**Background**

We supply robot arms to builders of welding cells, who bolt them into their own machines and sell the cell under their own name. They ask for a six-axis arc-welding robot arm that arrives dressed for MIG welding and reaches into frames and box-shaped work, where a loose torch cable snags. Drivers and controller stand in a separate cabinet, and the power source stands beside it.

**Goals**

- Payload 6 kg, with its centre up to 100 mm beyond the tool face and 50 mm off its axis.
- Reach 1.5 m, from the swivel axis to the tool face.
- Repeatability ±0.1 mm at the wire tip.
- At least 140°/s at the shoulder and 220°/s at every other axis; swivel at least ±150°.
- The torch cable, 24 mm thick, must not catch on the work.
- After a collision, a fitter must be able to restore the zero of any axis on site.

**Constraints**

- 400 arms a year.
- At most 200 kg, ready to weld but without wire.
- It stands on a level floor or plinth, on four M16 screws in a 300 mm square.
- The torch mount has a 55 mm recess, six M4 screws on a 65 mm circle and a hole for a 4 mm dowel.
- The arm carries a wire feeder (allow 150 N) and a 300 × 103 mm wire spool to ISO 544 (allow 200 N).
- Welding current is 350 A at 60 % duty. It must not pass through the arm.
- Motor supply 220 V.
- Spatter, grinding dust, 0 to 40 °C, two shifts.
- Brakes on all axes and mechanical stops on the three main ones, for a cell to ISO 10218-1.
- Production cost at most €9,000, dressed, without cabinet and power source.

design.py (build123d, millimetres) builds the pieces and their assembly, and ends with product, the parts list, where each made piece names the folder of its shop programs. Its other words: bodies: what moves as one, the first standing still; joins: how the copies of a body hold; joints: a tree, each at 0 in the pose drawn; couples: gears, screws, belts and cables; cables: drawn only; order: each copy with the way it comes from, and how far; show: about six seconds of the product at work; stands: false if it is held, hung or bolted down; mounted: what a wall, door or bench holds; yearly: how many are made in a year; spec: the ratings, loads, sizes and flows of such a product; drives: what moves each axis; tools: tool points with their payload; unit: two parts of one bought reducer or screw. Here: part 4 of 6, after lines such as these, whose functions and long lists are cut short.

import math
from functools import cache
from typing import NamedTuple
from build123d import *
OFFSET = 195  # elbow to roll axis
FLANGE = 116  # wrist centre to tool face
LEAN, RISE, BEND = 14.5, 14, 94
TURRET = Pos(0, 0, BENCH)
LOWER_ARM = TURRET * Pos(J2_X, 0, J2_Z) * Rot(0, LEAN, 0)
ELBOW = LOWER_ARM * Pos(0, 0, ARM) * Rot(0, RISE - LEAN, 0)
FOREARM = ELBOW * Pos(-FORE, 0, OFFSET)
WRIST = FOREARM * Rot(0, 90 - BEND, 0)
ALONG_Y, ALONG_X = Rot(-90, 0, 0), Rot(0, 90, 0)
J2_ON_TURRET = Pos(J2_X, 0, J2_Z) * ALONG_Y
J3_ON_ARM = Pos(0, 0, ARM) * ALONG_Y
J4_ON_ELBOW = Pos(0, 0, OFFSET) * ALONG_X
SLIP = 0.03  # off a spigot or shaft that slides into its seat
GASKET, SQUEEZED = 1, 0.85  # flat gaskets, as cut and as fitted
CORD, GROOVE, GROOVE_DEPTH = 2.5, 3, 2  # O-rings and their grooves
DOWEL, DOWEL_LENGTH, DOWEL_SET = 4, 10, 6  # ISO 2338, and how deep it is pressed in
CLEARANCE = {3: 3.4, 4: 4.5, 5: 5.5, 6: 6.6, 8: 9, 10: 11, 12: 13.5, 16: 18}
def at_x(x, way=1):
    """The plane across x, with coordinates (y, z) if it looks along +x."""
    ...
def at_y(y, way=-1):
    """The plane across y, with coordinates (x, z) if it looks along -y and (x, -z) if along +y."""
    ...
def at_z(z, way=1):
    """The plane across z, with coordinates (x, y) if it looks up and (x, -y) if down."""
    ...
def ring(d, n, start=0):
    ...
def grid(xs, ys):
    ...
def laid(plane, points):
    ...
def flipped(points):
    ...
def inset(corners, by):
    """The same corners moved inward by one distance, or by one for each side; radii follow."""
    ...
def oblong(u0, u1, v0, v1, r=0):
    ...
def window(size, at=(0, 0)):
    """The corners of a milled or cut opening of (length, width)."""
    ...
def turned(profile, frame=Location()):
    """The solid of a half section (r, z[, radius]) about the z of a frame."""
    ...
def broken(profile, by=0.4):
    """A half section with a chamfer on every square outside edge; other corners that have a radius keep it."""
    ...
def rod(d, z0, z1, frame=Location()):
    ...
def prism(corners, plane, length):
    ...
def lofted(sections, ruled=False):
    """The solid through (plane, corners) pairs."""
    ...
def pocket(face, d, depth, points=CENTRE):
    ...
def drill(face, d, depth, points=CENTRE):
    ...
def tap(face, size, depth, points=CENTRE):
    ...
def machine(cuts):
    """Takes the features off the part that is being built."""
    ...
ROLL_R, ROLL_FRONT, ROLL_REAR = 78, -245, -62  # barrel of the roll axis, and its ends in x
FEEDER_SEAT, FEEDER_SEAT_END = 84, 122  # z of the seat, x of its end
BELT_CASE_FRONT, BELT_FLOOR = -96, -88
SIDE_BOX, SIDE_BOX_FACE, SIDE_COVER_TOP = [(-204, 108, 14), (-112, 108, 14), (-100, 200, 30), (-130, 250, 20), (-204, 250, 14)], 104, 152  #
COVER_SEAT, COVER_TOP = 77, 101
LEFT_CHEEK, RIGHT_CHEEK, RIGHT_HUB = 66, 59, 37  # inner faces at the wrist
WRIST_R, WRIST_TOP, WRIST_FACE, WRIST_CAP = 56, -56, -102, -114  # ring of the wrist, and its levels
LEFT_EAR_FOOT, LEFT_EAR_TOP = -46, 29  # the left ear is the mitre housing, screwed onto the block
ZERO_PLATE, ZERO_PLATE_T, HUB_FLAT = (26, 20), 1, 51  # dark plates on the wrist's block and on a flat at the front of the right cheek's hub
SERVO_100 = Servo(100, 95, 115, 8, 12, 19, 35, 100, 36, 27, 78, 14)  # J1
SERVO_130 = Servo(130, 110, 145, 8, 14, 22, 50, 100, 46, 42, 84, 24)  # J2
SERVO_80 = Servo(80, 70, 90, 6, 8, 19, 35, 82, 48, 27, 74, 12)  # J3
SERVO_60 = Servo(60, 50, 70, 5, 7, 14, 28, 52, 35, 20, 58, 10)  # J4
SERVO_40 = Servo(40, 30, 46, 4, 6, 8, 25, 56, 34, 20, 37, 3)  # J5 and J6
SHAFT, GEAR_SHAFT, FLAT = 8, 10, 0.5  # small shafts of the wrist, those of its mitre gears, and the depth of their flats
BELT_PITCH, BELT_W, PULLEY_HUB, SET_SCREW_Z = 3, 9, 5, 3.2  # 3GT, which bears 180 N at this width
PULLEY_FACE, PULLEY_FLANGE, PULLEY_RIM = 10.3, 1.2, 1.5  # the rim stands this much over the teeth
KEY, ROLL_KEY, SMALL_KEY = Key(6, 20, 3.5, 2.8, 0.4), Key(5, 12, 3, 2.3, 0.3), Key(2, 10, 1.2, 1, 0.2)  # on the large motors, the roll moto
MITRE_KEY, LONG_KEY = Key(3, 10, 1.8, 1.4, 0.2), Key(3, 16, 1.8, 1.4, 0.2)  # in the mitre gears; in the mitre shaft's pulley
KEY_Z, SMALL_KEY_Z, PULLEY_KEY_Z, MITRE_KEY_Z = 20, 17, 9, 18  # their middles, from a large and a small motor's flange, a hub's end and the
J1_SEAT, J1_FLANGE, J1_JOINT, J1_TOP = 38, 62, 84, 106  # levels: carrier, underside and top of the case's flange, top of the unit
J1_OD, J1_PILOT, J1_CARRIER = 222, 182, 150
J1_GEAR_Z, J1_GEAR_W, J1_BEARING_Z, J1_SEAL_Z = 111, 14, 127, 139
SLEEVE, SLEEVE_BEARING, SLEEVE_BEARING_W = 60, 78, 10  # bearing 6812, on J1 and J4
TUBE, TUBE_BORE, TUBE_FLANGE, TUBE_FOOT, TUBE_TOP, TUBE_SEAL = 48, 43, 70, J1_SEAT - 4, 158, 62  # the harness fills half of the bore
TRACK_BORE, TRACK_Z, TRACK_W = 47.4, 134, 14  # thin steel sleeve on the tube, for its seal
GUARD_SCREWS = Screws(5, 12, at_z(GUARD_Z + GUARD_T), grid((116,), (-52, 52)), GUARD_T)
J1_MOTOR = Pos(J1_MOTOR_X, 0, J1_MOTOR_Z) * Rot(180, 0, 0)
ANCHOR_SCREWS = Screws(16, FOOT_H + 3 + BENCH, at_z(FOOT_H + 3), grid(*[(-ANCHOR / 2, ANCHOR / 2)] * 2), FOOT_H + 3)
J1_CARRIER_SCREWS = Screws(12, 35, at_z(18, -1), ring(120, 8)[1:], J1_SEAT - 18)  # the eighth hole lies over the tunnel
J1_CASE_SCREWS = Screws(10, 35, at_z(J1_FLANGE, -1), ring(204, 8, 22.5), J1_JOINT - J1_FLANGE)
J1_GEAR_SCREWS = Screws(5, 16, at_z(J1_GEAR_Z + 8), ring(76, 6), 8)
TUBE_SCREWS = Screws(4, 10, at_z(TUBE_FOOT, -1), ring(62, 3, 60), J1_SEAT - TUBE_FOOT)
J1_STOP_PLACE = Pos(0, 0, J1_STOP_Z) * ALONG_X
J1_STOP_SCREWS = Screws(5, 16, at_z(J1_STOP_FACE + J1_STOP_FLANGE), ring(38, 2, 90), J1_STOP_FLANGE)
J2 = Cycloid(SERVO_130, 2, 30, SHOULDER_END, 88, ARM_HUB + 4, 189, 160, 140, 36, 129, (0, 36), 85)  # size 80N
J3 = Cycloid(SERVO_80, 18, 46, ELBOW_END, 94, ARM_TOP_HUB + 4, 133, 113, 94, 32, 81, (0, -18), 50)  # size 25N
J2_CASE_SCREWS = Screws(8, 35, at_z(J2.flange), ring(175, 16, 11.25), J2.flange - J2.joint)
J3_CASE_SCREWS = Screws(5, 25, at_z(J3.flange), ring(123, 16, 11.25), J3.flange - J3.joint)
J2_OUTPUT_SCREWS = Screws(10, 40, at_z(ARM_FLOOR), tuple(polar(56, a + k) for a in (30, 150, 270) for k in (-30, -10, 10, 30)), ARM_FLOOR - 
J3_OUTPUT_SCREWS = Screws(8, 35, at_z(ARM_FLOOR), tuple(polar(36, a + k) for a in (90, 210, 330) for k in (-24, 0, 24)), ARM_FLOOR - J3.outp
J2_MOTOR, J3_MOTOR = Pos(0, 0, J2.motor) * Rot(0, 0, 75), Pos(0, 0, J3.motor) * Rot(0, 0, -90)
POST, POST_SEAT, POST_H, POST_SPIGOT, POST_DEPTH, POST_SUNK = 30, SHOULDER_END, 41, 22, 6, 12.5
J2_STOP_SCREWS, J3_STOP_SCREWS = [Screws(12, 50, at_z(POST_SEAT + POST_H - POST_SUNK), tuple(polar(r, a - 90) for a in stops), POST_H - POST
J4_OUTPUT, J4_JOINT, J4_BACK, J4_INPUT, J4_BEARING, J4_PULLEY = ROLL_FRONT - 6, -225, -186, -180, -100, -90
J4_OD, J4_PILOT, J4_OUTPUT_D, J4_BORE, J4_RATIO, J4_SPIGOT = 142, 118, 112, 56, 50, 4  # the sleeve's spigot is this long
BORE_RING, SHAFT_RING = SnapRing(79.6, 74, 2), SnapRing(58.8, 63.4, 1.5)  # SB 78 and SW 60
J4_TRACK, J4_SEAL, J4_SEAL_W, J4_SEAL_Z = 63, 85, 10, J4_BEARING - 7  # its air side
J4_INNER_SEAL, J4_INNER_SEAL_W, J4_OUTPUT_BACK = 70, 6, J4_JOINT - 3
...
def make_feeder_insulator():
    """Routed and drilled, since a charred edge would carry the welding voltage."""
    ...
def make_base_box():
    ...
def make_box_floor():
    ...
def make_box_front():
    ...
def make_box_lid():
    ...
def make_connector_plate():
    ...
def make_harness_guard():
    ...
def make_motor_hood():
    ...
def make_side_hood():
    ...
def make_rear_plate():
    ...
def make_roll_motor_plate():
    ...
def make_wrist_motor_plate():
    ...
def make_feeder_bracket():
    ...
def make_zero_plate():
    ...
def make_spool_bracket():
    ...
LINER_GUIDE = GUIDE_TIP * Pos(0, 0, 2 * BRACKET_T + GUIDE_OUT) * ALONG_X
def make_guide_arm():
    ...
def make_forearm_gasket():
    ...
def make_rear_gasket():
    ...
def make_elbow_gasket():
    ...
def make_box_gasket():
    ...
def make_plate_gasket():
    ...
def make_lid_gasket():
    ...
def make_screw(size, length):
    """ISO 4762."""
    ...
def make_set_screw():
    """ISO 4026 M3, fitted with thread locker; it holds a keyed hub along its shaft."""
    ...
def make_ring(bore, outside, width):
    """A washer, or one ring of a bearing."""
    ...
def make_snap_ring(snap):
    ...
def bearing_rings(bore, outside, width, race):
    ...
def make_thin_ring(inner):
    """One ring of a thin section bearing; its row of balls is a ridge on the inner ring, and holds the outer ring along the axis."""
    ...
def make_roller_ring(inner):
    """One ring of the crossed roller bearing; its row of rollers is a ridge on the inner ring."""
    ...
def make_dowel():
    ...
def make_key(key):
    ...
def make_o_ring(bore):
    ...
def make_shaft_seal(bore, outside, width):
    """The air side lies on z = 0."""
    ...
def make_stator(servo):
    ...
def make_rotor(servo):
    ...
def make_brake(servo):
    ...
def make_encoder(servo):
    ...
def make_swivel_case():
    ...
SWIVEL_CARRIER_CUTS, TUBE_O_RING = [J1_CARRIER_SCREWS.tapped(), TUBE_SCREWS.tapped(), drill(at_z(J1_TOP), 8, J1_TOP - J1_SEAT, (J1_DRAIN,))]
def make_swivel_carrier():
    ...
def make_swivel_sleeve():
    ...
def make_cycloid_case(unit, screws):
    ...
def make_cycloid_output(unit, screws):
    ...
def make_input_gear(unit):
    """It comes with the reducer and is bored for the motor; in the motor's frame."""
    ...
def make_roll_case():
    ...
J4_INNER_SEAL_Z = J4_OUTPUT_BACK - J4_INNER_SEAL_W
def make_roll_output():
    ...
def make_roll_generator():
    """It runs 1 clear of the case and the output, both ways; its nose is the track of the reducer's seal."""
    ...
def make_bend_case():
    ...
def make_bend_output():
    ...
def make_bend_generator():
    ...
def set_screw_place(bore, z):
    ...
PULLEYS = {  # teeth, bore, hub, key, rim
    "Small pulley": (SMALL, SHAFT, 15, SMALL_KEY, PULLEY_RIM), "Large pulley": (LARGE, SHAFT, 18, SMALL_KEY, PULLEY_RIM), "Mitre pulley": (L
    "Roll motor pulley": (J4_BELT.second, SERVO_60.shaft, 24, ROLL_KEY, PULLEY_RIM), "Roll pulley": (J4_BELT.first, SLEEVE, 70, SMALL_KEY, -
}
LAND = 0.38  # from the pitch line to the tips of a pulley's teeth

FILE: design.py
def make_pulley(teeth, bore, hub, key, rim):
    """The hub's end lies on z = 0; the set screw and one groove lie on +x, and the keyway on -x."""
    r, low = teeth * BELT_PITCH / (2 * math.pi) - LAND, PULLEY_HUB + PULLEY_FLANGE
    high, nose = low + PULLEY_FACE, (bore + RACE) / 2
    with BuildPart() as pulley:
        add(turned([(bore / 2, 0), (nose, 0), (nose, 0.4), (hub / 2, 0.4), (hub / 2, PULLEY_HUB), (r + rim, PULLEY_HUB), (r + rim, low), (r, low), (r, high), (r + rim, high), (r + rim, high + PULLEY_FLANGE), (bore / 2, high + PULLEY_FLANGE)], Rot(0, 0, 180 / teeth)))
        with BuildSketch(at_z(low)):
            with PolarLocations(r - 0.25, teeth):
                Circle(1.03)
        extrude(amount=PULLEY_FACE, mode=Mode.SUBTRACT)
        add(rod(3, bore / 2 - 1, hub / 2, Pos(0, 0, SET_SCREW_Z) * ALONG_X), mode=Mode.SUBTRACT)
        add(key.way(bore, 0, high + PULLEY_FLANGE, -1), mode=Mode.SUBTRACT)
    return pulley.part


def make_belt(belt, turn):
    """Its middle lies on z = 0; the first pulley has a groove at that angle."""
    (a, b), tooth, back = belt.radii, ((-0.95, -LAND), (-0.45, -1.45), (0.45, -1.45), (0.95, -LAND)), 0.8
    run, wrap = belt.centres * math.cos(belt.slant), b * (math.pi - 2 * belt.slant)
    marks = [belt.point(s, back) for s in (0, run, run + wrap, 2 * run + wrap)]
    with BuildPart() as part:
        with BuildSketch(at_z(-BELT_W / 2)):
            with BuildLine():
                Line(marks[0], marks[1])
                ThreePointArc(marks[1], (belt.centres + b + back, 0), marks[2])
                Line(marks[2], marks[3])
                ThreePointArc(marks[3], (-a - back, 0), marks[0])
            make_face()
            Polygon(*[belt.point(belt.start(turn) + k * BELT_PITCH + u, h) for k in range(belt.teeth) for u, h in tooth][::-1], align=None, mode=Mode.SUBTRACT)
        extrude(amount=BELT_W, dir=(0, 0, 1))
    return part.part


MITRE_HUB = 20


def make_mitre_gear():
    """The apex lies at the origin; one tooth and the set screw lie on +x, the keyway on -x."""
    r, inner, slant = MITRE_TEETH / 2, 0.72, math.sqrt(0.5)
    flank = [(h, (r / slant + h) * half_tooth(MITRE_TEETH / slant, r / slant + h, MITRE_PLAY)) for h in (-1.6, -0.8, -0.4, 0, 0.5, 1)]  # in modules: height over the pitch cone, half thickness
    ends = [Wire.make_polygon([Vector(r + h * slant, side * w, r - h * slant) * k * MITRE_MODULE for side in (1, -1) for h, w in flank[::side]]) for k in (inner, 1)]
    tooth, bore, nose = Solid.make_loft(ends, True), GEAR_SHAFT / 2, (GEAR_SHAFT + RACE) / 2
    with BuildPart() as gear:
        add(turned([(bore, 11.2), (9.4, 11.2), (13.9, 16.7), (12.3, 18.3), (MITRE_HUB / 2, 18.3), (MITRE_HUB / 2, MITRE_BACK - 0.4), (nose, MITRE_BACK - 0.4), (nose, MITRE_BACK), (bore, MITRE_BACK)], Rot(0, 0, 180 / MITRE_TEETH)))
        add([tooth.moved(Rot(0, 0, 360 * k / MITRE_TEETH)) for k in range(MITRE_TEETH)])
        add([rod(3, bore - 1, MITRE_HUB / 2, Pos(0, 0, MITRE_SCREW_Z) * ALONG_X), MITRE_KEY.way(GEAR_SHAFT, 0, MITRE_BACK, -1)], mode=Mode.SUBTRACT)
    return gear.part


def make_end_cap():
    r = END_CAP / 2
    with BuildPart() as cap:
        add(turned([(0, 0), (r, 0), (r, -6.4), (r - 0.5, -7), (r - 1.8, -7), (r - 1.8, -2), (0, -2)]))
    return cap.part


def make_buffer(post, outside, length):
    """It is stretched over its post."""
    with BuildPart() as buffer:
        add(turned([(post / 2 - 0.2, 0), (outside / 2, 0, 1), (outside / 2, length, 1), (post / 2 - 0.2, length)]))
    return buffer.part


def hexagon(flats, z0, z1):
    return prism(ring(flats / math.cos(math.pi / 6), 6, 30), at_z(z0), z1 - z0)


def make_grease_nipple():
    """DIN 71412 A, M6."""
    with BuildPart() as nipple:
        add(turned([(0, -5.5), (3, -5.5), (3, 3), (2.2, 4.5), (2.2, 6), (3.25, 8, 1.5), (2, 10.5), (0, 10.5)]))
        add(hexagon(7, 0, 3))
    return nipple.part


def make_screw_plug():
    with BuildPart() as plug:
        add(turned([(0, -5), (3, -5), (3, 0), (4.8, 0), (4.8, 3), (0, 3)]))
        add(hexagon(3, 0, 3), mode=Mode.SUBTRACT)
    return plug.part


def make_drain_plug():
    """It is sunk 1 into its port."""
    with BuildPart() as plug:
        add(turned(broken(oblong(0, DRAIN / 2, -11, -1), 0.8)))
        add(hexagon(6, -6, 0), mode=Mode.SUBTRACT)
    return plug.part


def make_hole_plug(hole, length):
    r = hole / 2
    with BuildPart() as plug:
        add(turned([(0, 1.5), (r + 1, 1.5, 1), (r + 1, 0), (r + 0.045, 0), (r + 0.045, -length), (r - 1.2, -length), (r - 1.2, 0), (0, 0)]))
    return plug.part


def make_grommet(hole, ways, head, wall, lip):
    with BuildPart() as grommet:
        add(turned([(0, 5), (head / 2 - 6, 5), (head / 2, 4, 2), (head / 2, 0), (hole / 2, 0), (hole / 2, -wall), *([(hole / 2 + lip, -wall)] if lip else []), (hole / 2 - 1, -wall - 3), (0, -wall - 3)]))
        add([rod(d, -wall - 3, 5, Pos(u, v)) for u, v, d in ways], mode=Mode.SUBTRACT)
    return grommet.part


BUSH_HEAD = 3


def make_bush(bush):
    r = bush.hole / 2
    head = [(r + 3, BUSH_HEAD, 1.5), (r + 3, 0)] if bush.headed else [(r - 1, BUSH_HEAD)]
    with BuildPart() as part:
        add(turned([(0, BUSH_HEAD), *head, (r + 0.3, 0), (r + 0.3, -bush.wall), (r - 1, -bush.wall - 2), (0, -bush.wall - 2)]))
        add([rod(d, -bush.wall - 2, BUSH_HEAD, Pos(u, v)) for u, v, d in bush.ways], mode=Mode.SUBTRACT)
    return part.part


def make_base_grommet():
    hole, wall = window(BASE_BUSH.hole), BASE_BUSH.wall
    with BuildPart() as part:
        add(prism(inset(hole, -3), Plane.XY, BUSH_HEAD))
        add(lofted([(at_z(z), inset(hole, by)) for z, by in ((0, -1), (-wall, -1), (-wall - 2, 1))], ruled=True))  # it fills a cored slot
        add([rod(d, -wall - 2, BUSH_HEAD, Pos(u, v)) for u, v, d in BASE_BUSH.ways], mode=Mode.SUBTRACT)
    return part.part


ENTRY = 11  # length of a gland's thread


def make_gland(gland):
    r = gland.flats / 2
    with BuildPart() as body:
        add(turned([(0, -ENTRY), (gland.thread / 2, -ENTRY), (gland.thread / 2, 0), (r - 1.5, 0), (r - 1.5, gland.length, 2.5), (0, gland.length)]))
        add([hexagon(gland.flats, 0, 6), hexagon(gland.flats - 1, 9, 0.5 * gland.length + 4)])
        add(rod(gland.bore, -ENTRY, gland.length), mode=Mode.SUBTRACT)
    return body.part


def make_locknut(gland):
    with BuildPart() as nut:
        add(hexagon(gland.flats, 0, 5))
        add(rod(gland.thread, 0, 5), mode=Mode.SUBTRACT)
    return nut.part


CONDUIT_OUTLET = (0, 66, 34)  # of the elbow fitting


def make_conduit_elbow():
    _, reach, high = CONDUIT_OUTLET
    outlet = Pos(0, 0, high) * ALONG_Y
    with BuildPart() as fitting:
        add([rod(CONDUIT_UNION.thread, -ENTRY, 0), hexagon(CONDUIT_UNION.flats, 0, 7), rod(41, 0, high), rod(41, 0, reach - 24, outlet), rod(46, reach - 24, reach, outlet)])
        with Locations((0, 0, high)):
            Sphere(21.5)
        add([rod(CONDUIT, -ENTRY, high + 6), rod(CONDUIT + 0.4, 0, reach, outlet)], mode=Mode.SUBTRACT)
    return fitting.part


CLAMP_WAYS = ((2, 21), (41, 21))  # (x, height) of the conduit and the welding cable


def make_conduit_clamp():
    with BuildPart() as clamp:
        add(prism([(-30, 0), (53, 0), (53, 32, 8), (30, CLAMP_H, 8), (-14, CLAMP_H, 8), (-30, 37, 3)], at_y(10), 20))
        machine([pocket(at_y(-10), d, 20, (way,)) for d, way in zip((CONDUIT, WELD_CABLE), CLAMP_WAYS)] + [CLAMP_SCREWS.sunk(CLAMP_H - CLAMP_SCREWS.grip), CLAMP_SCREWS.through()])
    return clamp.part


PILLAR, PILLAR_TAP = SIDE_HOOD_TOP - PAD_Z, tap(at_z(SIDE_HOOD_TOP - PAD_Z), 6, 12)


def make_standoff():
    with BuildPart() as standoff:
        add([hexagon(10, 0, PILLAR), rod(6, -10, 0)])
        machine([PILLAR_TAP])
    return standoff.part


def make_harness_clamp():
    with BuildPart() as clamp:
        add(prism([(-44, 0), (44, 0), (44, GRIP_H, 2), (-44, GRIP_H, 2)], at_y(10), 20))
        machine([pocket(at_y(-10), d, 20, ((x, z),)) for x, z, d in GRIP_WAYS] + [GRIP_SCREWS.sunk(GRIP_H - GRIP_SCREWS.grip), GRIP_SCREWS.through()])
    return clamp.part


def make_edge_strip():
    """It lines the hood's slot, whose middle lies at the origin and its outer face on z = 0."""
    slot = window(HOOD_SLOT)
    with BuildPart() as strip:
        add([prism(inset(slot, -2), at_z(z), 1.2) for z in (0, -HOOD_T - 1.2)] + [prism(slot, at_z(-HOOD_T), HOOD_T)])
        add(prism(inset(slot, 2), at_z(-5), 10), mode=Mode.SUBTRACT)
        split(bisect_by=at_x(-30))
    return strip.part


SOCKET_BACK = 14


def make_socket(size):
    """A bulkhead housing of size 10B or 16B with its insert and its two locking levers."""
    half = size / 2
    with BuildPart() as socket:
        add([prism(oblong(-half - 5, half + 5, -21.5, 21.5, 4), Plane.XY, 4), prism(oblong(5.5 - half, half - 5.5, -21, 21, 5), at_z(4), 24), prism(oblong(12.5 - half, half - 12.5, -16, 16, 9), at_z(-SOCKET_BACK), SOCKET_BACK)])
        machine([pocket(at_z(28), (size - 19, 35), 12), drill(at_z(4), CLEARANCE[4], 4, grid((-half, half), (-16, 16)))])
        add([rod(2.5, 16, 25, Pos(*p)) for p in grid([x for x in range(-36, 37, 12) if abs(x) < half - 14], (-8, 8))])
        cheek = [(half - 25, 7, 4), (half - 12, 7, 4), (half + 12, 30), (half + 12, 38), (half - 25, 38, 4)]
        for end in (Location(), Rot(0, 0, 180)):
            add(rod(6, -OVER_LEVERS / 2, OVER_LEVERS / 2, end * Pos(half - 18, 0, 12) * ALONG_Y))
            add([prism(cheek, at_y(y), 2).moved(end) for y in (-24, 26)] + [prism(oblong(half + 8, half + 12, -25, 25), at_z(30), 8).moved(end)])
    return socket.part


PACK = (26, 14.5, 15)  # half length, half width and height of the battery


def make_battery_holder():
    l, w, h = PACK
    with BuildPart() as holder:
        add([prism(oblong(-39, 39, -8, 8, 3), Plane.XY, HOLDER_FLOOR), prism(oblong(-l - 2, l + 2, -w - 2, w + 2, 3), Plane.XY, h)])
        add(prism(oblong(-l - 0.3, l + 0.3, -w + 0.04, w - 0.04), at_z(HOLDER_FLOOR), h), mode=Mode.SUBTRACT)
        machine([BATTERY_SCREWS.through()])
    return holder.part


def make_battery():
    l, w, h = PACK
    with BuildPart() as battery:
        add(prism(oblong(-w, w, HOLDER_FLOOR, HOLDER_FLOOR + h, 5), at_x(-l), 2 * l))
    return battery.part


LUG_END, LUG_BARREL = 14, 4.2


def make_earth_lug():
    """The palm lies on z = 0, and the wire leaves along +x."""
    barrel = Pos(0, 0, LUG_BARREL / 2) * ALONG_X
    with BuildPart() as lug:
        add([prism([(-4, -4, 3.9), (8, -4, 3), (8, 4, 3), (-4, 4, 3.9)], Plane.XY, LUG_T), rod(LUG_BARREL - 0.1, 6, LUG_END, barrel)])
        add([rod(4.3, 0, LUG_T), rod(2.6, 7, LUG_END, barrel)], mode=Mode.SUBTRACT)
    return lug.part


# the wire feeder, in the elbow's frame; the wire runs along the roll axis
FEEDER_TOP, FEEDER_ROLLS, FEEDER_KNOBS, FEEDER_GEAR, FEEDER_SOCKET, FEEDER_INLET = 242, (117, 190), ((88, 4), (206, 4)), (154, 150), 10, 290
FEEDER, FEEDER_TERMINAL = oblong(72, 222, 116, FEEDER_TOP, 8), (94, 58, 212)


def make_feeder_frame():
    with BuildPart() as frame:
        add([prism(FEEDER, at_y(24), 38), prism(oblong(120, 228, -28, 28, 4), at_z(FEEDER_FOOT), 18), prism(oblong(126, 216, -10, 24, 3), at_z(100), 20)])
        add(prism(inset(FEEDER, 6), at_y(8), 22), mode=Mode.SUBTRACT)
        add([rod(12, 78, 100, J4_ON_ELBOW), rod(12, 135, 172, J4_ON_ELBOW) + prism(oblong(140, 167, 190, 200), at_y(9), 9), rod(12, 207, 216, J4_ON_ELBOW)])  # wire guides
        add([rod(30, -8, 8, Pos(x, 0, OFFSET - 15.5) * ALONG_Y) for x in FEEDER_ROLLS] + [rod(50, -4, 8, Pos(FEEDER_GEAR[0], 0, FEEDER_GEAR[1]) * ALONG_Y)])
        machine([FEEDER_SCREWS.tapped()])
    return frame.part

def make_feeder_rolls():
    with BuildPart() as rolls:
        add([turned([(0, -8), (15, -8), (15, 8), (6, 8), (6, 12), (0, 12)], place) for place in laid(at_y(0), grid(FEEDER_ROLLS, [OFFSET + 15.5]))])
    return rolls.part


def make_feeder_cover():
    with BuildPart() as cover:
        add(lofted([(at_y(-14), FEEDER), (at_y(-32), inset(FEEDER, 3))], ruled=True))
        add([prism(oblong(x - 10, x + 10, FEEDER_TOP - 22, FEEDER_TOP - 8, 3), at_y(-31), 4) for x in FEEDER_ROLLS])  # its two latches
        add(lofted([(at_y(-14), inset(FEEDER, 2)), (at_y(-30), inset(FEEDER, 5))], ruled=True), mode=Mode.SUBTRACT)
    return cover.part


def make_feeder_knobs():
    with BuildPart() as knobs:
        add([turned([(0, 0), (6, 0), (6, 6), (11, 6), (10, 28, 3), (0, 28)], place) for place in laid(at_z(FEEDER_TOP), FEEDER_KNOBS)])
    return knobs.part


def make_feeder_motor():
    with BuildPart() as motor:
        add(turned([(0, 24), (44, 24), (44, 48, 5), (31, 48), (31, 100, 4), (0, 100)], Pos(FEEDER_GEAR[0], 0, FEEDER_GEAR[1] + 10) * ALONG_Y))
    return motor.part


def make_feeder_valve():
    """The gas valve and the terminal box in front of the rolls."""
    with BuildPart() as valve:
        add([prism(oblong(-44, 44, 110, 158, 6), at_y(28), 56), prism(oblong(40, 72, 126, 152), at_y(20), 32)])
        add([rod(24, -40, -28, Pos(x, 0, 135) * ALONG_Y) for x in (-20, 16)])
    return valve.part


def make_feeder_socket():
    with BuildPart() as socket:
        add(turned([(0, FEEDER_SOCKET), (18, FEEDER_SOCKET, 2), (18, 34), (14, 34), (14, 62), (20, 62), (20, 72), (0, 72)], J4_ON_ELBOW))
    return socket.part


def make_feeder_terminal():
    """The insulated plug that takes the welding cable, on the feeder's right"""
    x, end, z = FEEDER_TERMINAL
    with BuildPart() as terminal:
        add(turned([(0, 24), (16, 24), (16, 42, 2), (13, 44), (12, end), (0, end)], Pos(x, 0, z) * ALONG_Y))
    return terminal.part


def make_feeder_inlet():
    with BuildPart() as inlet:
        add(turned([(0, 222), (13, 222), (13, 252, 3), (8, 256), (6, FEEDER_INLET), (0, FEEDER_INLET)], J4_ON_ELBOW))
    return inlet.part


# the spool holder, from the outer face of its bracket
SPOOL_BACK, SPOOL_SEAM, SPOOL_R, SPOOL_HUB, SPOOL_W, SPOOL_WALL = 16, 102, 160, 50, 103, 2  # for a spool S300 of ISO 544, 300 by 103
SPOOL_FRONT, SPINDLE = SPOOL_BACK + 2 * SPOOL_WALL + SPOOL_W + 4, 22
# The wire runs free through a window in cover and lid, from any layer and either flange of the spool
WIRE_WINDOW = pocket(Plane(Rot(0, 0, GUIDE_SLOPE + 22) * Pos(SPOOL_R + 5, 0, LINER_GUIDE.position.Z) * ALONG_X), (80, 70), 25)


def make_spool_spindle():
    with BuildPart() as spindle:
        add(turned([(0, BRACKET_T), (42, BRACKET_T), (42, SPOOL_BACK), (SPINDLE / 2, SPOOL_BACK), (SPINDLE / 2, SPOOL_FRONT + 8), (0, SPOOL_FRONT + 8)]))
        machine([SPOOL_TAPS])
    return spindle.part


def make_spool_hub():
    """Moulded, so that the live wire is insulated from the spindle."""
    shoulder = SPOOL_BACK + SPOOL_WALL + 2
    with BuildPart() as hub:
        add(turned([(SPINDLE / 2, SPOOL_BACK), (SPOOL_HUB / 2, SPOOL_BACK), (SPOOL_HUB / 2, SPOOL_BACK + SPOOL_WALL), (46, SPOOL_BACK + SPOOL_WALL), (46, shoulder), (SPOOL_HUB / 2, shoulder), (SPOOL_HUB / 2, SPOOL_FRONT + 8), (SPINDLE / 2, SPOOL_FRONT + 8)]))
    return hub.part


def make_spool_cover():
    """The dish behind and round the spool."""
    r, back, mouth = SPOOL_HUB / 2, SPOOL_BACK + SPOOL_WALL, SPOOL_R - 4
    with BuildPart() as cover:
        add(turned([(r, SPOOL_BACK), (SPOOL_R + 3, SPOOL_BACK), (SPOOL_R + 3, SPOOL_BACK + 5), (SPOOL_R, SPOOL_BACK + 5), (mouth, SPOOL_SEAM), (mouth - SPOOL_WALL, SPOOL_SEAM), (SPOOL_R - SPOOL_WALL, back), (r, back)]))
        machine([WIRE_WINDOW])
    return cover.part


def make_spool_lid():
    """Its rim goes over the dish, and the nut holds it."""
    r, front, mouth = SPOOL_HUB / 2, SPOOL_FRONT - SPOOL_WALL, SPOOL_R - 4
    with BuildPart() as lid:
        add(turned([
            (r, SPOOL_FRONT), (r, front), (mouth - SPOOL_WALL, front, 4), (mouth - SPOOL_WALL, SPOOL_SEAM), (mouth + 0.5, SPOOL_SEAM), (mouth + 0.5, SPOOL_SEAM - 6),
            (mouth + 2.5, SPOOL_SEAM - 6), (mouth + 2.5, SPOOL_SEAM + 2), (mouth, SPOOL_SEAM + 2), (mouth, SPOOL_FRONT, 6),
        ]))
        machine([WIRE_WINDOW])
    return lid.part


EYELET = 6  # length of its shank


def make_wire_inlet():
    """A ceramic eyelet with a bell mouth, in the liner's coupling"""
    r = LINER / 2 + 0.02
    with BuildPart() as eyelet:
        add(turned([(1.2, EYELET), (r, EYELET), (r, 0), (7, 0), (7, -5, 1), (4.5, -5, 1.5), (1.2, 0, 8)]))
    return eyelet.part


def make_spool_nut():
    with BuildPart() as nut:
        add(turned([(SPOOL_HUB / 2, SPOOL_FRONT), (37, SPOOL_FRONT), (35, SPOOL_FRONT + 18, 4), (17, SPOOL_FRONT + 18), (17, SPOOL_FRONT + 8), (SPOOL_HUB / 2, SPOOL_FRONT + 8)]))
        add([rod(10, SPOOL_FRONT, SPOOL_FRONT + 18, Pos(*p)) for p in ring(78, 8)], mode=Mode.SUBTRACT)
    return nut.part


def make_spool_brake():
    with BuildPart() as brake:
        add(turned([(0, SPOOL_FRONT + 8), (17, SPOOL_FRONT + 8), (17, SPOOL_FRONT + 21, 2), (0, SPOOL_FRONT + 21)]))
    return brake.part


# the torch, in the wrist's frame
MOUNT_END, COLLAR_END, SENSOR_END, NUT_END, HOLDER_END, SLEEVE_TIP = -143, -166, -204, -220, -298, -320
NECK_X, NECK_D, NECK_STRAIGHT, NECK_RADIUS, NECK_BEND, NOZZLE = -14, 22, 22, 120, 27, 85
TORCH_CLAMP = oblong(-13, 13, NUT_END - 42, NUT_END - 6, 3)
NECK_CENTRE = Pos(NECK_X + NECK_RADIUS, 0, SLEEVE_TIP - NECK_STRAIGHT)
NECK_END = NECK_CENTRE * Rot(0, -NECK_BEND, 0) * Pos(-NECK_RADIUS, 0, -18)


MOUNT_TOP, TOOL_BUSH = -FLANGE - TORCH_DISC, 6
TOOL_BUSHES = at_z(TOOL_SCREWS.face.origin.Z + BUSH_T, -1)  # where their collars bear


def make_torch_insulator():
    """The disc that keeps the welding current off the robot; the flange's pilot and dowel place it."""
    pilot = FLANGE_PILOT / 2 + 0.02
    with BuildPart() as disc:
        add(turned([(pilot, -FLANGE), (40, -FLANGE), (40, MOUNT_TOP), (15, MOUNT_TOP), (15, -FLANGE - 3.5), (pilot, -FLANGE - 3.5)]))
        machine([drill(at_z(-FLANGE), TOOL_BUSH + 0.1, TORCH_DISC, TOOL_SCREWS.points), drill(at_z(-FLANGE), DOWEL + SLIP, DOWEL_LENGTH - DOWEL_SET + 0.5, (TOOL_DOWEL,))])
    return disc.part


def make_torch_mount():
    sunk = TOOL_BUSHES.origin.Z - MOUNT_END
    with BuildPart() as mount:
        add(turned([(15, MOUNT_TOP), (39, MOUNT_TOP), (39, -131), (38.4, -132), (39, -133), (39, MOUNT_END + 1), (38, MOUNT_END), (0, MOUNT_END), (0, -135), (15, -135)]))
        machine([pocket(TOOL_BUSHES.offset(sunk), 9.5, sunk, TOOL_SCREWS.points), drill(TOOL_BUSHES, TOOL_BUSH + 0.1, TORCH_DISC, TOOL_SCREWS.points)])
    return mount.part


def make_torch_collar():
    with BuildPart() as collar:
        add([rod(40, COLLAR_END, MOUNT_END), hexagon(42, COLLAR_END + 5, MOUNT_END - 6)])
        add(make_screw(4, 4).moved(Pos(0, 0, (COLLAR_END + MOUNT_END) / 2) * Rot(0, 0, 240) * Pos(21, 0) * ALONG_X))
    return collar.part


def make_shock_sensor():
    with BuildPart() as sensor:
        add(turned(broken([(0, COLLAR_END), (28, COLLAR_END), (28, SENSOR_END + 6), (25, SENSOR_END + 6), (25, SENSOR_END), (0, SENSOR_END)], 1.5)))
        for place in [Rot(0, 0, a) * Pos(24, 0, COLLAR_END - z) * ALONG_X for a in (170, 235) for z in (9, 23)]:  # its sunk clamp screws
            add(rod(11, 0, 5, place), mode=Mode.SUBTRACT)
            add(make_screw(5, 4).moved(place * Pos(0, 0, -1)))
    return sensor.part


def make_torch_nut():
    with BuildPart() as nut:
        add([rod(36, NUT_END, SENSOR_END), hexagon(38, NUT_END + 3, SENSOR_END - 2)])
    return nut.part


def make_torch_holder():
    rows = [(NUT_END, -20, 22, 18), (NUT_END - 22, -26, 22, 19), (NUT_END - 52, -29, 20, 18), (HOLDER_END, -30, 4, 15)]
    with BuildPart() as holder:
        add(lofted([(at_z(z), oblong(x0, x1, -w, w, 12)) for z, x0, x1, w in rows], ruled=True))
        add([rod(13, -23, 23, Pos(6, 0, z) * ALONG_Y) for z in (NUT_END - 24, NUT_END - 50)])  # clamp screws
        add(prism(TORCH_CLAMP, at_x(-36), 14), mode=Mode.SUBTRACT)
    return holder.part


def make_torch_clamp():
    with BuildPart() as clamp:
        add(prism(TORCH_CLAMP, at_x(-36), 14))
        add([make_screw(4, 4).moved(Pos(-34, 0, NUT_END - z) * Rot(0, -90, 0)) for z in (16, 32)])
    return clamp.part


def make_torch_sleeve():
    with BuildPart() as sleeve:
        add([rod(26, SLEEVE_TIP, HOLDER_END, Pos(NECK_X, 0)), hexagon(28, SLEEVE_TIP + 3, HOLDER_END - 5).moved(Pos(NECK_X, 0))])
        add(prism(oblong(NECK_X, NECK_X + 23, SLEEVE_TIP + 4, HOLDER_END - 6, 2), at_y(7), 14))  # the ears of its clamp
        add(make_screw(4, 4).moved(Pos(NECK_X + 18, -7, (SLEEVE_TIP + HOLDER_END) / 2 - 1) * LEFT))
    return sleeve.part


def make_torch_neck():
    start = Pos(NECK_X, 0, SLEEVE_TIP - NECK_STRAIGHT)
    with BuildPart() as neck:
        add([rod(NECK_D, 0, NECK_STRAIGHT, start), rod(NECK_D, 0, 18, NECK_END)])
        with BuildSketch(Plane(start)):
            Circle(NECK_D / 2)
        revolve(axis=Axis(NECK_CENTRE.position, (0, -1, 0)), revolution_arc=NECK_BEND)
    return neck.part


def make_torch_nozzle():
    """The gas nozzle, with the contact tip inside it."""
    with BuildPart() as nozzle:
        add(turned([(0, 0), (12.5, 0), (12.5, -18), (11.5, -19), (11.5, 22 - NOZZLE), (9.5, -NOZZLE), (8, -NOZZLE), (9.5, -30), (4, -30), (3, 2 - NOZZLE), (0, 2 - NOZZLE)], NECK_END))
    return nozzle.part


# ---------------------------------------------------------------- where the parts lie
FLIP, TURN_BACK = Rot(180, 0, 0), Rot(0, 0, 180)
AT_J2, AT_J3, AT_J4, AT_J5, AT_LEFT = TURRET * J2_ON_TURRET, ELBOW * ALONG_Y, ELBOW * J4_ON_ELBOW, FOREARM * ALONG_Y, FOREARM * LEFT
ARM_AT_J2, ARM_AT_J3, WRIST_LEFT = LOWER_ARM * ALONG_Y, LOWER_ARM * J3_ON_ARM, WRIST * LEFT
SWIVEL_MOTOR, ZERO_PLACE, SPOOL_PLACE, SWIVEL_STOP_PLACE, GRIP_PLACE = [TURRET * place for place in (J1_MOTOR, ZERO_FRAME, SPOOL_FRAME, J1_STOP_PLACE, GRIP)]
SHOULDER_MOTOR, ELBOW_MOTOR, ROLL_MOTOR = AT_J2 * J2_MOTOR, AT_J3 * J3_MOTOR, AT_J4 * J4_MOTOR
BEND_MOTOR, TWIST_PLATE, IDLER_PLACE = FOREARM * J5_MOTOR, FOREARM * J6_MOTOR, FOREARM * IDLER
TWIST_MOTOR = TWIST_PLATE * TURN_BACK

# Each shaft is turned so that its pulley's grooves take the teeth of its belt.
ROLL_TURN, MITRE_TURN = 270, 180 / MITRE_TEETH
ROLL_LINE, BEND_LINE, TWIST_LINE = AT_J4 * J4_LINE, AT_J5 * Rot(0, 0, -J5_SLOPE), AT_LEFT * Rot(0, 0, J6_SLOPE)
TWIST_MOTOR_LINE = AT_LEFT * Pos(IDLER_X, IDLER_Z) * Rot(0, 0, J6_MOTOR_SLOPE)
TWIST_TURN = BEND - 90 + MITRE_TURN - J6_SLOPE
IDLER_TURN = J6_BELT.follows(TWIST_TURN) + J6_SLOPE - J6_MOTOR_SLOPE
MITRE_AXLE, IDLER_AXLE = TWIST_LINE * Rot(0, 0, TWIST_TURN), TWIST_MOTOR_LINE * Rot(0, 0, IDLER_TURN)
ROLL_AXLE, BEND_AXLE, TWIST_AXLE = [line * Pos(belt.centres, 0) * Rot(0, 0, belt.follows(turn)) for line, belt, turn in ((ROLL_LINE, J4_BELT, ROLL_TURN), (BEND_LINE, J5_BELT, 0), (TWIST_MOTOR_LINE, J6_MOTOR_BELT, IDLER_TURN))]
SIDE_AXLE = WRIST * Pos(0, -SIDE_SHAFT) * Rot(0, 0, 90)


def level(frame, z):
    return frame * Pos(0, 0, z)


SMALL_PULLEYS = [level(BEND_LINE, J5_PULLEY), level(BEND_AXLE, J5_PULLEY), level(IDLER_AXLE, J6_SECOND), level(TWIST_AXLE, J6_FIRST)]
MITRE_PULLEY, LARGE_PULLEY = level(MITRE_AXLE, J6_SECOND), level(IDLER_AXLE, J6_FIRST)
ROLL_PULLEY, ROLL_MOTOR_PULLEY = level(ROLL_LINE, J4_PULLEY) * Rot(0, 0, ROLL_TURN), level(ROLL_AXLE, J4_PULLEY)
ROLL_ROTOR, WRIST_ROTORS = level(ROLL_AXLE, BELT_CASE_FRONT - J4_PLATE_T), [level(BEND_AXLE, J5_PLATE), level(TWIST_AXLE, J6_PLATE)]
MITRE_GEARS = [level(MITRE_AXLE, SIDE_SHAFT), SIDE_AXLE * Rot(0, 180, 0)]
SET_SCREWS = [
    *[place * set_screw_place(SHAFT, SET_SCREW_Z) for place in SMALL_PULLEYS], MITRE_PULLEY * set_screw_place(GEAR_SHAFT, SET_SCREW_Z), LARGE_PULLEY * set_screw_place(SHAFT, SET_SCREW_Z),
    *[place * set_screw_place(GEAR_SHAFT, MITRE_SCREW_Z) for place in MITRE_GEARS], ROLL_PULLEY * set_screw_place(SLEEVE, SET_SCREW_Z), ROLL_MOTOR_PULLEY * set_screw_place(SERVO_60.shaft, SET_SCREW_Z),
]
SLEEVE_BEARINGS = [level(TURRET, J1_BEARING_Z), level(AT_J4, J4_BEARING)]
SMALL_BEARINGS = [*[level(SIDE_AXLE, z - SMALL_BEARING_W) for z in PINION_BEARINGS], level(WRIST_LEFT, MITRE_BEARING)]
IDLER_BEARINGS = [level(IDLER_PLACE, z) for z in (-IDLER_BOSS, IDLER_T - IDLER_BEARING_W)]
SMALL_KEYS = [  # in the four small pulleys, the large one and the roll pulley
    place * TURN_BACK * SMALL_KEY.place(d, z) for place, d, z in (
        (SMALL_PULLEYS[0], SHAFT, PULLEY_KEY_Z), (WRIST_ROTORS[0], SHAFT, SMALL_KEY_Z), (SMALL_PULLEYS[2], 2 * JOURNAL, PULLEY_KEY_Z), (WRIST_ROTORS[1], SHAFT, SMALL_KEY_Z),
        (LARGE_PULLEY, 2 * JOURNAL, PULLEY_KEY_Z), (ROLL_PULLEY, SLEEVE, PULLEY_KEY_Z),
    )
]
MITRE_KEYS = [place * TURN_BACK * MITRE_KEY.place(2 * GEAR_JOURNAL, MITRE_KEY_Z) for place in MITRE_GEARS]
LONG_KEY_PLACE, ROLL_KEY_PLACE = MITRE_PULLEY * TURN_BACK * LONG_KEY.place(2 * GEAR_JOURNAL, PULLEY_KEY_Z), ROLL_ROTOR * TURN_BACK * ROLL_KEY.place(SERVO_60.shaft, SMALL_KEY_Z)
KEYS = [frame * KEY.place(servo.shaft, KEY_Z) for frame, servo in ((SWIVEL_MOTOR, SERVO_100), (SHOULDER_MOTOR, SERVO_130), (ELBOW_MOTOR, SERVO_80))]
DOWELS = [WRIST * Pos(*EAR_DOWEL, LEFT_EAR_FOOT - DOWEL_SET), WRIST * Pos(*TOOL_DOWEL, DOWEL_SET - DOWEL_LENGTH - FLANGE)]
NIPPLES = [TURRET * J1_NIPPLE, TURRET * J2_NIPPLE, ELBOW * J3_NIPPLE, ELBOW * J4_NIPPLE]
PLUGS = [ELBOW * J4_VENT, *[LOWER_ARM * place for place, _ in ARM_VENTS], ELBOW * J4_KEY_HOLE, WRIST * J6_PORT, WRIST * MITRE_PORT]
POSTS = [frame * place for frame, screws in ((AT_J2, J2_STOP_SCREWS), (AT_J3, J3_STOP_SCREWS)) for place in laid(at_z(POST_SEAT), screws.points)]
ZERO_PLATES = [WRIST * laid(at_y(-BLOCK_FACE), [(0, -76)])[0], FOREARM * laid(at_x(-HUB_FLAT, -1), [(-RIGHT_HUB - 11, 0)])[0] * Rot(0, 0, 90)]
FEEDER_BUSHES = [ELBOW * place for place in laid(at_z(FEEDER_SEAT, -1), FEEDER_SCREWS.points)]
UPRIGHT = Rot(0, 0, 90)
LUGS = [screw.places[0] * Pos(0, 0, -LUG_T) * UPRIGHT for screw in (EARTH_SCREW, BOX_EARTH_SCREW)]
CLINCH_NUTS = [place * FLIP for face, screws in ((at_x(BOX_REAR), PANEL_SCREWS), (at_z(BOX_TOP), LID_SCREWS), (at_x(BOX_FRONT), BOX_EARTH_SCREW)) for place in laid(face, screws.points)]
PANEL, HOOD_FRONT = [Plane(TURRET * at_x(x).location) for x in (PANEL_FACE, SIDE_HOOD_FRONT - HOOD_T)]
BATTERY = TURRET * BATTERY_AT
POWER_PLACE, SIGNAL_PLACE = [place * UPRIGHT for place in laid(PANEL, [POWER_SOCKET, SIGNAL_SOCKET])]
TERMINAL_PLACE, GAS_PLACE = laid(PANEL, [WELD_TERMINAL, GAS_INLET])
CONDUIT_PLACE, WELD_PLACE = [place * FLIP for place in laid(HOOD_FRONT, [CONDUIT_GLAND, WELD_GLAND])]
GUIDE_FRAME = SPOOL_PLACE * Rot(0, 0, GUIDE_SLOPE)
LINER_PLACE, ELBOW_FITTING = GUIDE_FRAME * LINER_GUIDE, ELBOW * CONDUIT_ELBOW
HOOD_GROMMET_PLACE, ELBOW_GROMMET_PLACE = TURRET * laid(HOOD_LEFT_SCREWS.face, [LEAD_GROMMET])[0], ELBOW * laid(at_y(GROMMET_Y), [GROMMET])[0]
STRIP_PLACE = TURRET * laid(HOOD_RIGHT_SCREWS.face, flipped([HOOD_SLOT_AT]))[0]
HOOD_PLUG_PLACE = TURRET * laid(at_y(SIDE_HOOD_OUT + HOOD_T, 1), HOOD_RIGHT_SCREWS.points)[0]


def behind(place, wall):
    return level(place, -wall) * FLIP


def on_pilot(frame, z, pilot):
    return level(frame, z), pilot - 2 * GROOVE_DEPTH


O_RINGS = {  # name: place, bore
    "Swivel reducer O-ring": on_pilot(TURRET, J1_JOINT + 6, J1_PILOT),
    "Shoulder reducer O-ring": on_pilot(AT_J2, J2.joint - 6, J2.pilot),
    "Elbow reducer O-ring": on_pilot(AT_J3, J3.joint - 6, J3.pilot),
    "Roll reducer O-ring": on_pilot(AT_J4, J4_JOINT + 6, J4_PILOT),
    "Swivel motor O-ring": on_pilot(SWIVEL_MOTOR, SERVO_100.nose / 2, SERVO_100.pilot),
    "Shoulder motor O-ring": on_pilot(SHOULDER_MOTOR, SERVO_130.nose / 2, SERVO_130.pilot),
    "Elbow motor O-ring": on_pilot(ELBOW_MOTOR, SERVO_80.nose / 2, SERVO_80.pilot),
    "Cable tube O-ring": (level(TURRET, TUBE_O_RING), TUBE - 1),
    "Drain O-ring": (TURRET * Pos(*J1_DRAIN, J1_SEAT - GROOVE_DEPTH + CORD / 2), DRAIN_SEAL),
    "Shoulder output O-ring": (level(ARM_AT_J2, J2.output + GROOVE_DEPTH - CORD / 2), J2.seal),
    "Elbow output O-ring": (level(ARM_AT_J3, J3.output + GROOVE_DEPTH - CORD / 2), J3.seal),
    "Wrist cap O-ring": on_pilot(WRIST, CAP_O_RING, J6_BEARING_OD),
}


def seated(name):
    place, bore = O_RINGS[name]
    return place * make_o_ring(bore)


SCREWS = {  # name: body, frame, set
    "Anchor screw": ("base", TURRET, ANCHOR_SCREWS),
    "Swivel carrier screw": ("base", TURRET, J1_CARRIER_SCREWS),
    "Cable tube screw": ("base", TURRET, TUBE_SCREWS),
    "Box left screw": ("base", TURRET, BOX_LEFT_SCREWS),
    "Box right screw": ("base", TURRET, BOX_RIGHT_SCREWS),
    "Box front screw": ("base", TURRET, BOX_FRONT_SCREWS),
    "Lid screw": ("base", TURRET, LID_SCREWS),
    "Guard screw": ("base", TURRET, GUARD_SCREWS),
    "Connector plate screw": ("base", TURRET, PANEL_SCREWS),
    "Socket screw": ("base", TURRET, SOCKET_SCREWS),
    "Battery screw": ("base", BATTERY, BATTERY_SCREWS),
    "Earth screw": ("base", TURRET, EARTH_SCREW),
    "Box earth screw": ("base", TURRET, BOX_EARTH_SCREW),
    "Swivel stop screw": ("base", SWIVEL_STOP_PLACE, J1_STOP_SCREWS),
    "Swivel case screw": ("turret", TURRET, J1_CASE_SCREWS),
    "Centre gear screw": ("swivel input", TURRET, J1_GEAR_SCREWS),
    "Swivel motor screw": ("turret", SWIVEL_MOTOR, J1_MOTOR_SCREWS),
    "Swivel pinion screw": ("swivel rotor", SWIVEL_MOTOR, J1_PINION_SCREW),
    "Shoulder case screw": ("turret", AT_J2, J2_CASE_SCREWS),
    "Shoulder motor screw": ("turret", SHOULDER_MOTOR, J2_MOTOR_SCREWS),
    "Shoulder input screw": ("shoulder rotor", SHOULDER_MOTOR, J2_INPUT_SCREW),
    "Shoulder stop screw": ("turret", AT_J2, J2_STOP_SCREWS),
    "Zero block screw": ("turret", ZERO_PLACE, ZERO_SCREW),
    "Hood left screw": ("turret", TURRET, HOOD_LEFT_SCREWS),
    "Hood right screw": ("turret", TURRET, HOOD_RIGHT_SCREWS),
    "Side hood screw": ("turret", TURRET, SIDE_HOOD_SCREWS),
    "Harness clamp screw": ("turret", GRIP_PLACE, GRIP_SCREWS),
    "Spool bracket screw": ("turret", TURRET, SPOOL_BRACKET_SCREWS),
    "Spool hub screw": ("turret", SPOOL_PLACE, SPOOL_SCREWS),
    "Shoulder output screw": ("lower arm", ARM_AT_J2, J2_OUTPUT_SCREWS),

    "Elbow output screw": ("lower arm", ARM_AT_J3, J3_OUTPUT_SCREWS),
    "Lower clamp screw": ("lower arm", LOWER_ARM * CLAMP_PLACES[0], CLAMP_SCREWS),
    "Upper clamp screw": ("lower arm", LOWER_ARM * CLAMP_PLACES[1], CLAMP_SCREWS),
    "Elbow case screw": ("elbow", AT_J3, J3_CASE_SCREWS),
    "Elbow motor screw": ("elbow", ELBOW_MOTOR, J3_MOTOR_SCREWS),
    "Elbow input screw": ("elbow rotor", ELBOW_MOTOR, J3_INPUT_SCREW),
    "Roll case screw": ("elbow", AT_J4, J4_CASE_SCREWS),
    "Roll sleeve screw": ("roll input", AT_J4, J4_SLEEVE_SCREWS),
    "Roll motor screw": ("elbow", ROLL_MOTOR, J4_MOTOR_SCREWS),
    "Roll plate screw": ("elbow", ROLL_MOTOR, J4_PLATE_SCREWS),
    "Rear plate screw": ("elbow", ELBOW * AT_ROLL_AXIS, REAR_SCREWS),
    "Guide tube screw": ("elbow", AT_J4, GUIDE_SCREWS),
    "Elbow cover screw": ("elbow", ELBOW, SIDE_COVER_SCREWS),
    "Elbow stop screw": ("elbow", AT_J3, J3_STOP_SCREWS),
    "Feeder bracket screw": ("elbow", ELBOW, FEEDER_BRACKET_SCREWS),
    "Feeder screw": ("elbow", ELBOW, FEEDER_SCREWS),
    "Roll output screw": ("forearm", AT_J4, J4_OUTPUT_SCREWS),
    "Bend case screw": ("forearm", AT_J5, J5_CASE_SCREWS),
    "Bend motor screw": ("forearm", BEND_MOTOR, WRIST_MOTOR_SCREWS),
    "Bend plate screw": ("forearm", BEND_MOTOR, J5_PLATE_SCREWS),
    "Twist motor screw": ("forearm", TWIST_PLATE, WRIST_MOTOR_SCREWS),
    "Twist plate screw": ("forearm", TWIST_PLATE, J6_PLATE_SCREWS),
    "Idler seat screw": ("forearm", IDLER_PLACE, IDLER_SCREWS),
    "Left cover screw": ("forearm", FOREARM, LEFT_COVER_SCREWS),
    "Right cover screw": ("forearm", FOREARM, RIGHT_COVER_SCREWS),
    "Bend output screw": ("wrist", WRIST * ALONG_Y, J5_OUTPUT_SCREWS),
    "Mitre housing screw": ("wrist", WRIST, EAR_SCREWS),
    "Trunnion screw": ("wrist", WRIST_LEFT, TRUNNION_SCREWS),
    "Wrist cap screw": ("wrist", WRIST, WRIST_CAP_SCREWS),
    "Ring gear screw": ("flange", WRIST, RING_GEAR_SCREWS),
    "Tool screw": ("flange", WRIST, TOOL_SCREWS),
}


def screwed(name):
    _, frame, screws = SCREWS[name]
    return [frame * place * make_screw(screws.size, screws.length) for place in screws.places]


if __name__ == "__main__":
    sleeve_inner, sleeve_outer = make_thin_ring(True), make_thin_ring(False)
    small_inner, small_outer = bearing_rings(GEAR_SHAFT, SMALL_BEARING, SMALL_BEARING_W, 13.8)
    idler_inner, idler_outer = bearing_rings(SHAFT, IDLER_BEARING, IDLER_BEARING_W, 12.5)
    pilot_inner, pilot_outer = bearing_rings(PILOT, PILOT_BEARING, PILOT_W, 8.2)
    twist_inner, twist_outer = make_roller_ring(True), make_roller_ring(False)
    wrist_stator, wrist_rotor, wrist_brake, wrist_encoder = make_stator(SERVO_40), make_rotor(SERVO_40), make_brake(SERVO_40), make_encoder(SERVO_40)
    small_pulley, mitre_gear, set_screw = make_pulley(*PULLEYS["Small pulley"]), make_mitre_gear(), make_set_screw()
    motor_plate, conduit_locknut = make_wrist_motor_plate(), make_locknut(CONDUIT_UNION)
    assembly = Compound(children=[
        TURRET * make_base(),  # Base-1
        TURRET * make_base_box(),  # Base box-1
        TURRET * make_box_floor(),  # Box floor-1
        TURRET * make_box_front(),  # Box front-1
        TURRET * make_box_lid(),  # Box lid-1
        TURRET * make_connector_plate(),  # Connector plate-1
        TURRET * make_harness_guard(),  # Harness guard-1
        TURRET * make_cable_tube(),  # Cable tube-1
        SWIVEL_STOP_PLACE * make_swivel_stop(),  # Swivel stop-1
        TURRET * make_turret(),  # Turret-1
        TURRET * make_centre_gear(),  # Centre gear-1
        SWIVEL_MOTOR * make_swivel_pinion(),  # Swivel pinion-1
        TURRET * make_motor_hood(),  # Motor hood-1
        TURRET * make_side_hood(),  # Side hood-1
        ZERO_PLACE * make_zero_block(),  # Zero block-1
        *[place * make_stop_post() for place in POSTS],  # Stop post
        *[place * make_zero_plate() for place in ZERO_PLATES],  # Zero plate
        TURRET * make_spool_bracket(),  # Spool bracket-1
        GUIDE_FRAME * make_guide_arm(),  # Guide arm-1
        LOWER_ARM * make_lower_arm(),  # Lower arm-1
        ELBOW * make_elbow_housing(),  # Elbow housing-1
        ELBOW * make_elbow_cover(),  # Elbow cover-1
        ELBOW * AT_ROLL_AXIS * make_rear_plate(),  # Rear plate-1
        AT_J4 * make_roll_sleeve(),  # Roll sleeve-1
        AT_J4 * make_guide_tube(),  # Guide tube-1
        AT_J4 * make_torch_cable_tube(),  # Torch cable tube-1
        ROLL_MOTOR * make_roll_motor_plate(),  # Roll motor plate-1
        ELBOW * make_feeder_bracket(),  # Feeder bracket-1
        ELBOW * make_feeder_insulator(),  # Feeder insulator-1
        FOREARM * make_forearm(),  # Forearm-1
        FOREARM * make_left_cover(),  # Left cover-1
        FOREARM * make_right_cover(),  # Right cover-1
        level(BEND_MOTOR, WRIST_PLATE_T) * FLIP * motor_plate,  # Wrist motor plate-1
        TWIST_PLATE * motor_plate,  # Wrist motor plate-2
        IDLER_PLACE * make_idler_seat(),  # Idler seat-1
        IDLER_AXLE * make_idler_shaft(),  # Idler shaft-1
        WRIST * make_wrist_housing(),  # Wrist housing-1
        WRIST * make_mitre_housing(),  # Mitre housing-1
        WRIST * make_wrist_cap(),  # Wrist cap-1
        WRIST_LEFT * make_trunnion(),  # Trunnion-1
        MITRE_AXLE * make_mitre_shaft(),  # Mitre shaft-1
        SIDE_AXLE * make_pinion_shaft(),  # Pinion shaft-1
        WRIST * make_ring_gear(),  # Ring gear-1
        WRIST * make_tool_flange(),  # Tool flange-1
        WRIST * make_wrist_bush(),  # Wrist cable bush-1
        *[FOREARM * at_y(y).location * make_forearm_gasket() for y in (-COVER_SEAT, COVER_SEAT + GASKET)],  # Forearm gasket
        ELBOW * AT_ROLL_AXIS * at_x(ROLL_REAR).location * make_rear_gasket(),  # Rear gasket-1
        ELBOW * at_y(SIDE_BOX_FACE + GASKET).location * make_elbow_gasket(),  # Elbow gasket-1
        TURRET * at_x(BOX_SEAT).location * make_box_gasket(),  # Box gasket-1
        TURRET * at_x(BOX_REAR + BOX_T).location * make_plate_gasket(),  # Plate gasket-1
        level(TURRET, BOX_TOP + BOX_T) * make_lid_gasket(),  # Lid gasket-1
        SWIVEL_MOTOR * make_stator(SERVO_100),  # Swivel stator-1
        SWIVEL_MOTOR * make_rotor(SERVO_100),  # Swivel rotor-1
        SWIVEL_MOTOR * make_brake(SERVO_100),  # Swivel brake-1
        SWIVEL_MOTOR * make_encoder(SERVO_100),  # Swivel encoder-1
        SHOULDER_MOTOR * make_stator(SERVO_130),  # Shoulder stator-1
        SHOULDER_MOTOR * make_rotor(SERVO_130),  # Shoulder rotor-1
        SHOULDER_MOTOR * make_brake(SERVO_130),  # Shoulder brake-1
        SHOULDER_MOTOR * make_encoder(SERVO_130),  # Shoulder encoder-1
        ELBOW_MOTOR * make_stator(SERVO_80),  # Elbow stator-1
        ELBOW_MOTOR * make_rotor(SERVO_80),  # Elbow rotor-1
        ELBOW_MOTOR * make_brake(SERVO_80),  # Elbow brake-1
        ELBOW_MOTOR * make_encoder(SERVO_80),  # Elbow encoder-1
        ROLL_MOTOR * make_stator(SERVO_60),  # Roll stator-1
        ROLL_ROTOR * make_rotor(SERVO_60),  # Roll rotor-1
        ROLL_MOTOR * make_brake(SERVO_60),  # Roll brake-1
        ROLL_MOTOR * make_encoder(SERVO_60),  # Roll encoder-1
        *[place * wrist_stator for place in (BEND_MOTOR, TWIST_MOTOR)],  # Wrist stator
        *[place * wrist_rotor for place in WRIST_ROTORS],  # Wrist rotor
        *[place * wrist_brake for place in (BEND_MOTOR, TWIST_MOTOR)],  # Wrist brake
        *[place * wrist_encoder for place in (BEND_MOTOR, TWIST_MOTOR)],  # Wrist encoder
        TURRET * make_swivel_case(),  # Swivel reducer case-1
        TURRET * make_swivel_carrier(),  # Swivel reducer carrier-1
        TURRET * make_swivel_sleeve(),  # Swivel reducer input-1
        AT_J2 * make_cycloid_case(J2, J2_CASE_SCREWS),  # Shoulder reducer case-1
        ARM_AT_J2 * make_cycloid_output(J2, J2_OUTPUT_SCREWS),  # Shoulder reducer output-1
        SHOULDER_MOTOR * make_input_gear(J2),  # Shoulder reducer input-1
        AT_J3 * make_cycloid_case(J3, J3_CASE_SCREWS),  # Elbow reducer case-1
        ARM_AT_J3 * make_cycloid_output(J3, J3_OUTPUT_SCREWS),  # Elbow reducer output-1
        ELBOW_MOTOR * make_input_gear(J3),  # Elbow reducer input-1
        AT_J4 * make_roll_case(),  # Roll reducer case-1
        AT_J4 * make_roll_output(),  # Roll reducer output-1
        AT_J4 * make_roll_generator(),  # Roll reducer input-1
        level(AT_J4, J4_INNER_SEAL_Z) * make_shaft_seal(SLEEVE, J4_INNER_SEAL, J4_INNER_SEAL_W),  # Roll reducer seal-1
        AT_J5 * make_bend_case(),  # Bend reducer case-1
        WRIST * ALONG_Y * make_bend_output(),  # Bend reducer output-1
        BEND_LINE * make_bend_generator(),  # Bend reducer input-1
        *[place * sleeve_inner for place in SLEEVE_BEARINGS],  # Sleeve bearing inner ring
        *[place * sleeve_outer for place in SLEEVE_BEARINGS],  # Sleeve bearing outer ring
        *[place * small_inner for place in SMALL_BEARINGS],  # Small bearing inner ring
        *[place * small_outer for place in SMALL_BEARINGS],  # Small bearing outer ring
        *[place * idler_inner for place in IDLER_BEARINGS],  # Idler bearing inner ring
        *[place * idler_outer for place in IDLER_BEARINGS],  # Idler bearing outer ring
        level(WRIST_LEFT, PILOT_Z) * pilot_inner,  # Pilot bearing inner ring-1
        level(WRIST_LEFT, PILOT_Z) * pilot_outer,  # Pilot bearing outer ring-1
        level(WRIST_LEFT, TRUNNION_Z) * sleeve_inner,  # Trunnion bearing inner ring-1
        level(AT_LEFT, TRUNNION_Z) * sleeve_outer,  # Trunnion bearing outer ring-1
        level(WRIST, J6_BEARING_FOOT) * twist_inner,  # Twist bearing inner ring-1
        level(WRIST, J6_BEARING_FOOT) * twist_outer,  # Twist bearing outer ring-1
        level(TURRET, J1_SEAL_Z + SEAL_W) * FLIP * make_shaft_seal(TUBE, TUBE_SEAL, SEAL_W),  # Tube seal-1
        level(TURRET, TRACK_Z) * make_ring(TRACK_BORE, TUBE - SLIP, TRACK_W),  # Seal track-1
        level(AT_J4, J4_SEAL_Z) * FLIP * make_shaft_seal(J4_TRACK, J4_SEAL, J4_SEAL_W),  # Sleeve seal-1
        level(AT_J4, J4_BEARING - BORE_RING.t) * make_snap_ring(BORE_RING),  # Bearing snap ring-1
        level(AT_J4, SLEEVE_GROOVE) * make_snap_ring(SHAFT_RING),  # Pulley snap ring-1
        level(WRIST, J6_SEAL_Z) * FLIP * make_shaft_seal(J6_SLEEVE, J6_SEAL, 7),  # Ring gear seal-1
        level(WRIST, WRIST_CAP) * make_shaft_seal(FLANGE_D, FLANGE_SEAL, SEAL_W),  # Flange seal-1
        level(SIDE_AXLE, LEFT_EAR_TOP) * make_end_cap(),  # End cap-1
        seated("Swivel reducer O-ring"),  # Swivel reducer O-ring-1
        seated("Shoulder reducer O-ring"),  # Shoulder reducer O-ring-1
        seated("Elbow reducer O-ring"),  # Elbow reducer O-ring-1
        seated("Roll reducer O-ring"),  # Roll reducer O-ring-1
        seated("Swivel motor O-ring"),  # Swivel motor O-ring-1
        seated("Shoulder motor O-ring"),  # Shoulder motor O-ring-1
        seated("Elbow motor O-ring"),  # Elbow motor O-ring-1
        seated("Cable tube O-ring"),  # Cable tube O-ring-1
        seated("Drain O-ring"),  # Drain O-ring-1
        seated("Shoulder output O-ring"),  # Shoulder output O-ring-1
        seated("Elbow output O-ring"),  # Elbow output O-ring-1
        seated("Wrist cap O-ring"),  # Wrist cap O-ring-1
        *[place * make_key(KEY) for place in KEYS],  # Key
        *[place * make_key(SMALL_KEY) for place in SMALL_KEYS],  # Small key
        *[place * make_key(MITRE_KEY) for place in MITRE_KEYS],  # Mitre key
        LONG_KEY_PLACE * make_key(LONG_KEY),  # Long key-1
        ROLL_KEY_PLACE * make_key(ROLL_KEY),  # Roll key-1
        *[place * make_dowel() for place in DOWELS],  # Dowel
        *[level(place, MITRE_BACK) * make_ring(GEAR_SHAFT + 0.05, 13, SHIM) for place in MITRE_GEARS],  # Shim
        level(SWIVEL_MOTOR, SERVO_100.reach) * make_ring(6.4, 24, 2),  # Pinion washer-1
        ROLL_PULLEY * make_pulley(*PULLEYS["Roll pulley"]),  # Roll pulley-1
        ROLL_MOTOR_PULLEY * make_pulley(*PULLEYS["Roll motor pulley"]),  # Roll motor pulley-1
        *[place * small_pulley for place in SMALL_PULLEYS],  # Small pulley
        LARGE_PULLEY * make_pulley(*PULLEYS["Large pulley"]),  # Large pulley-1
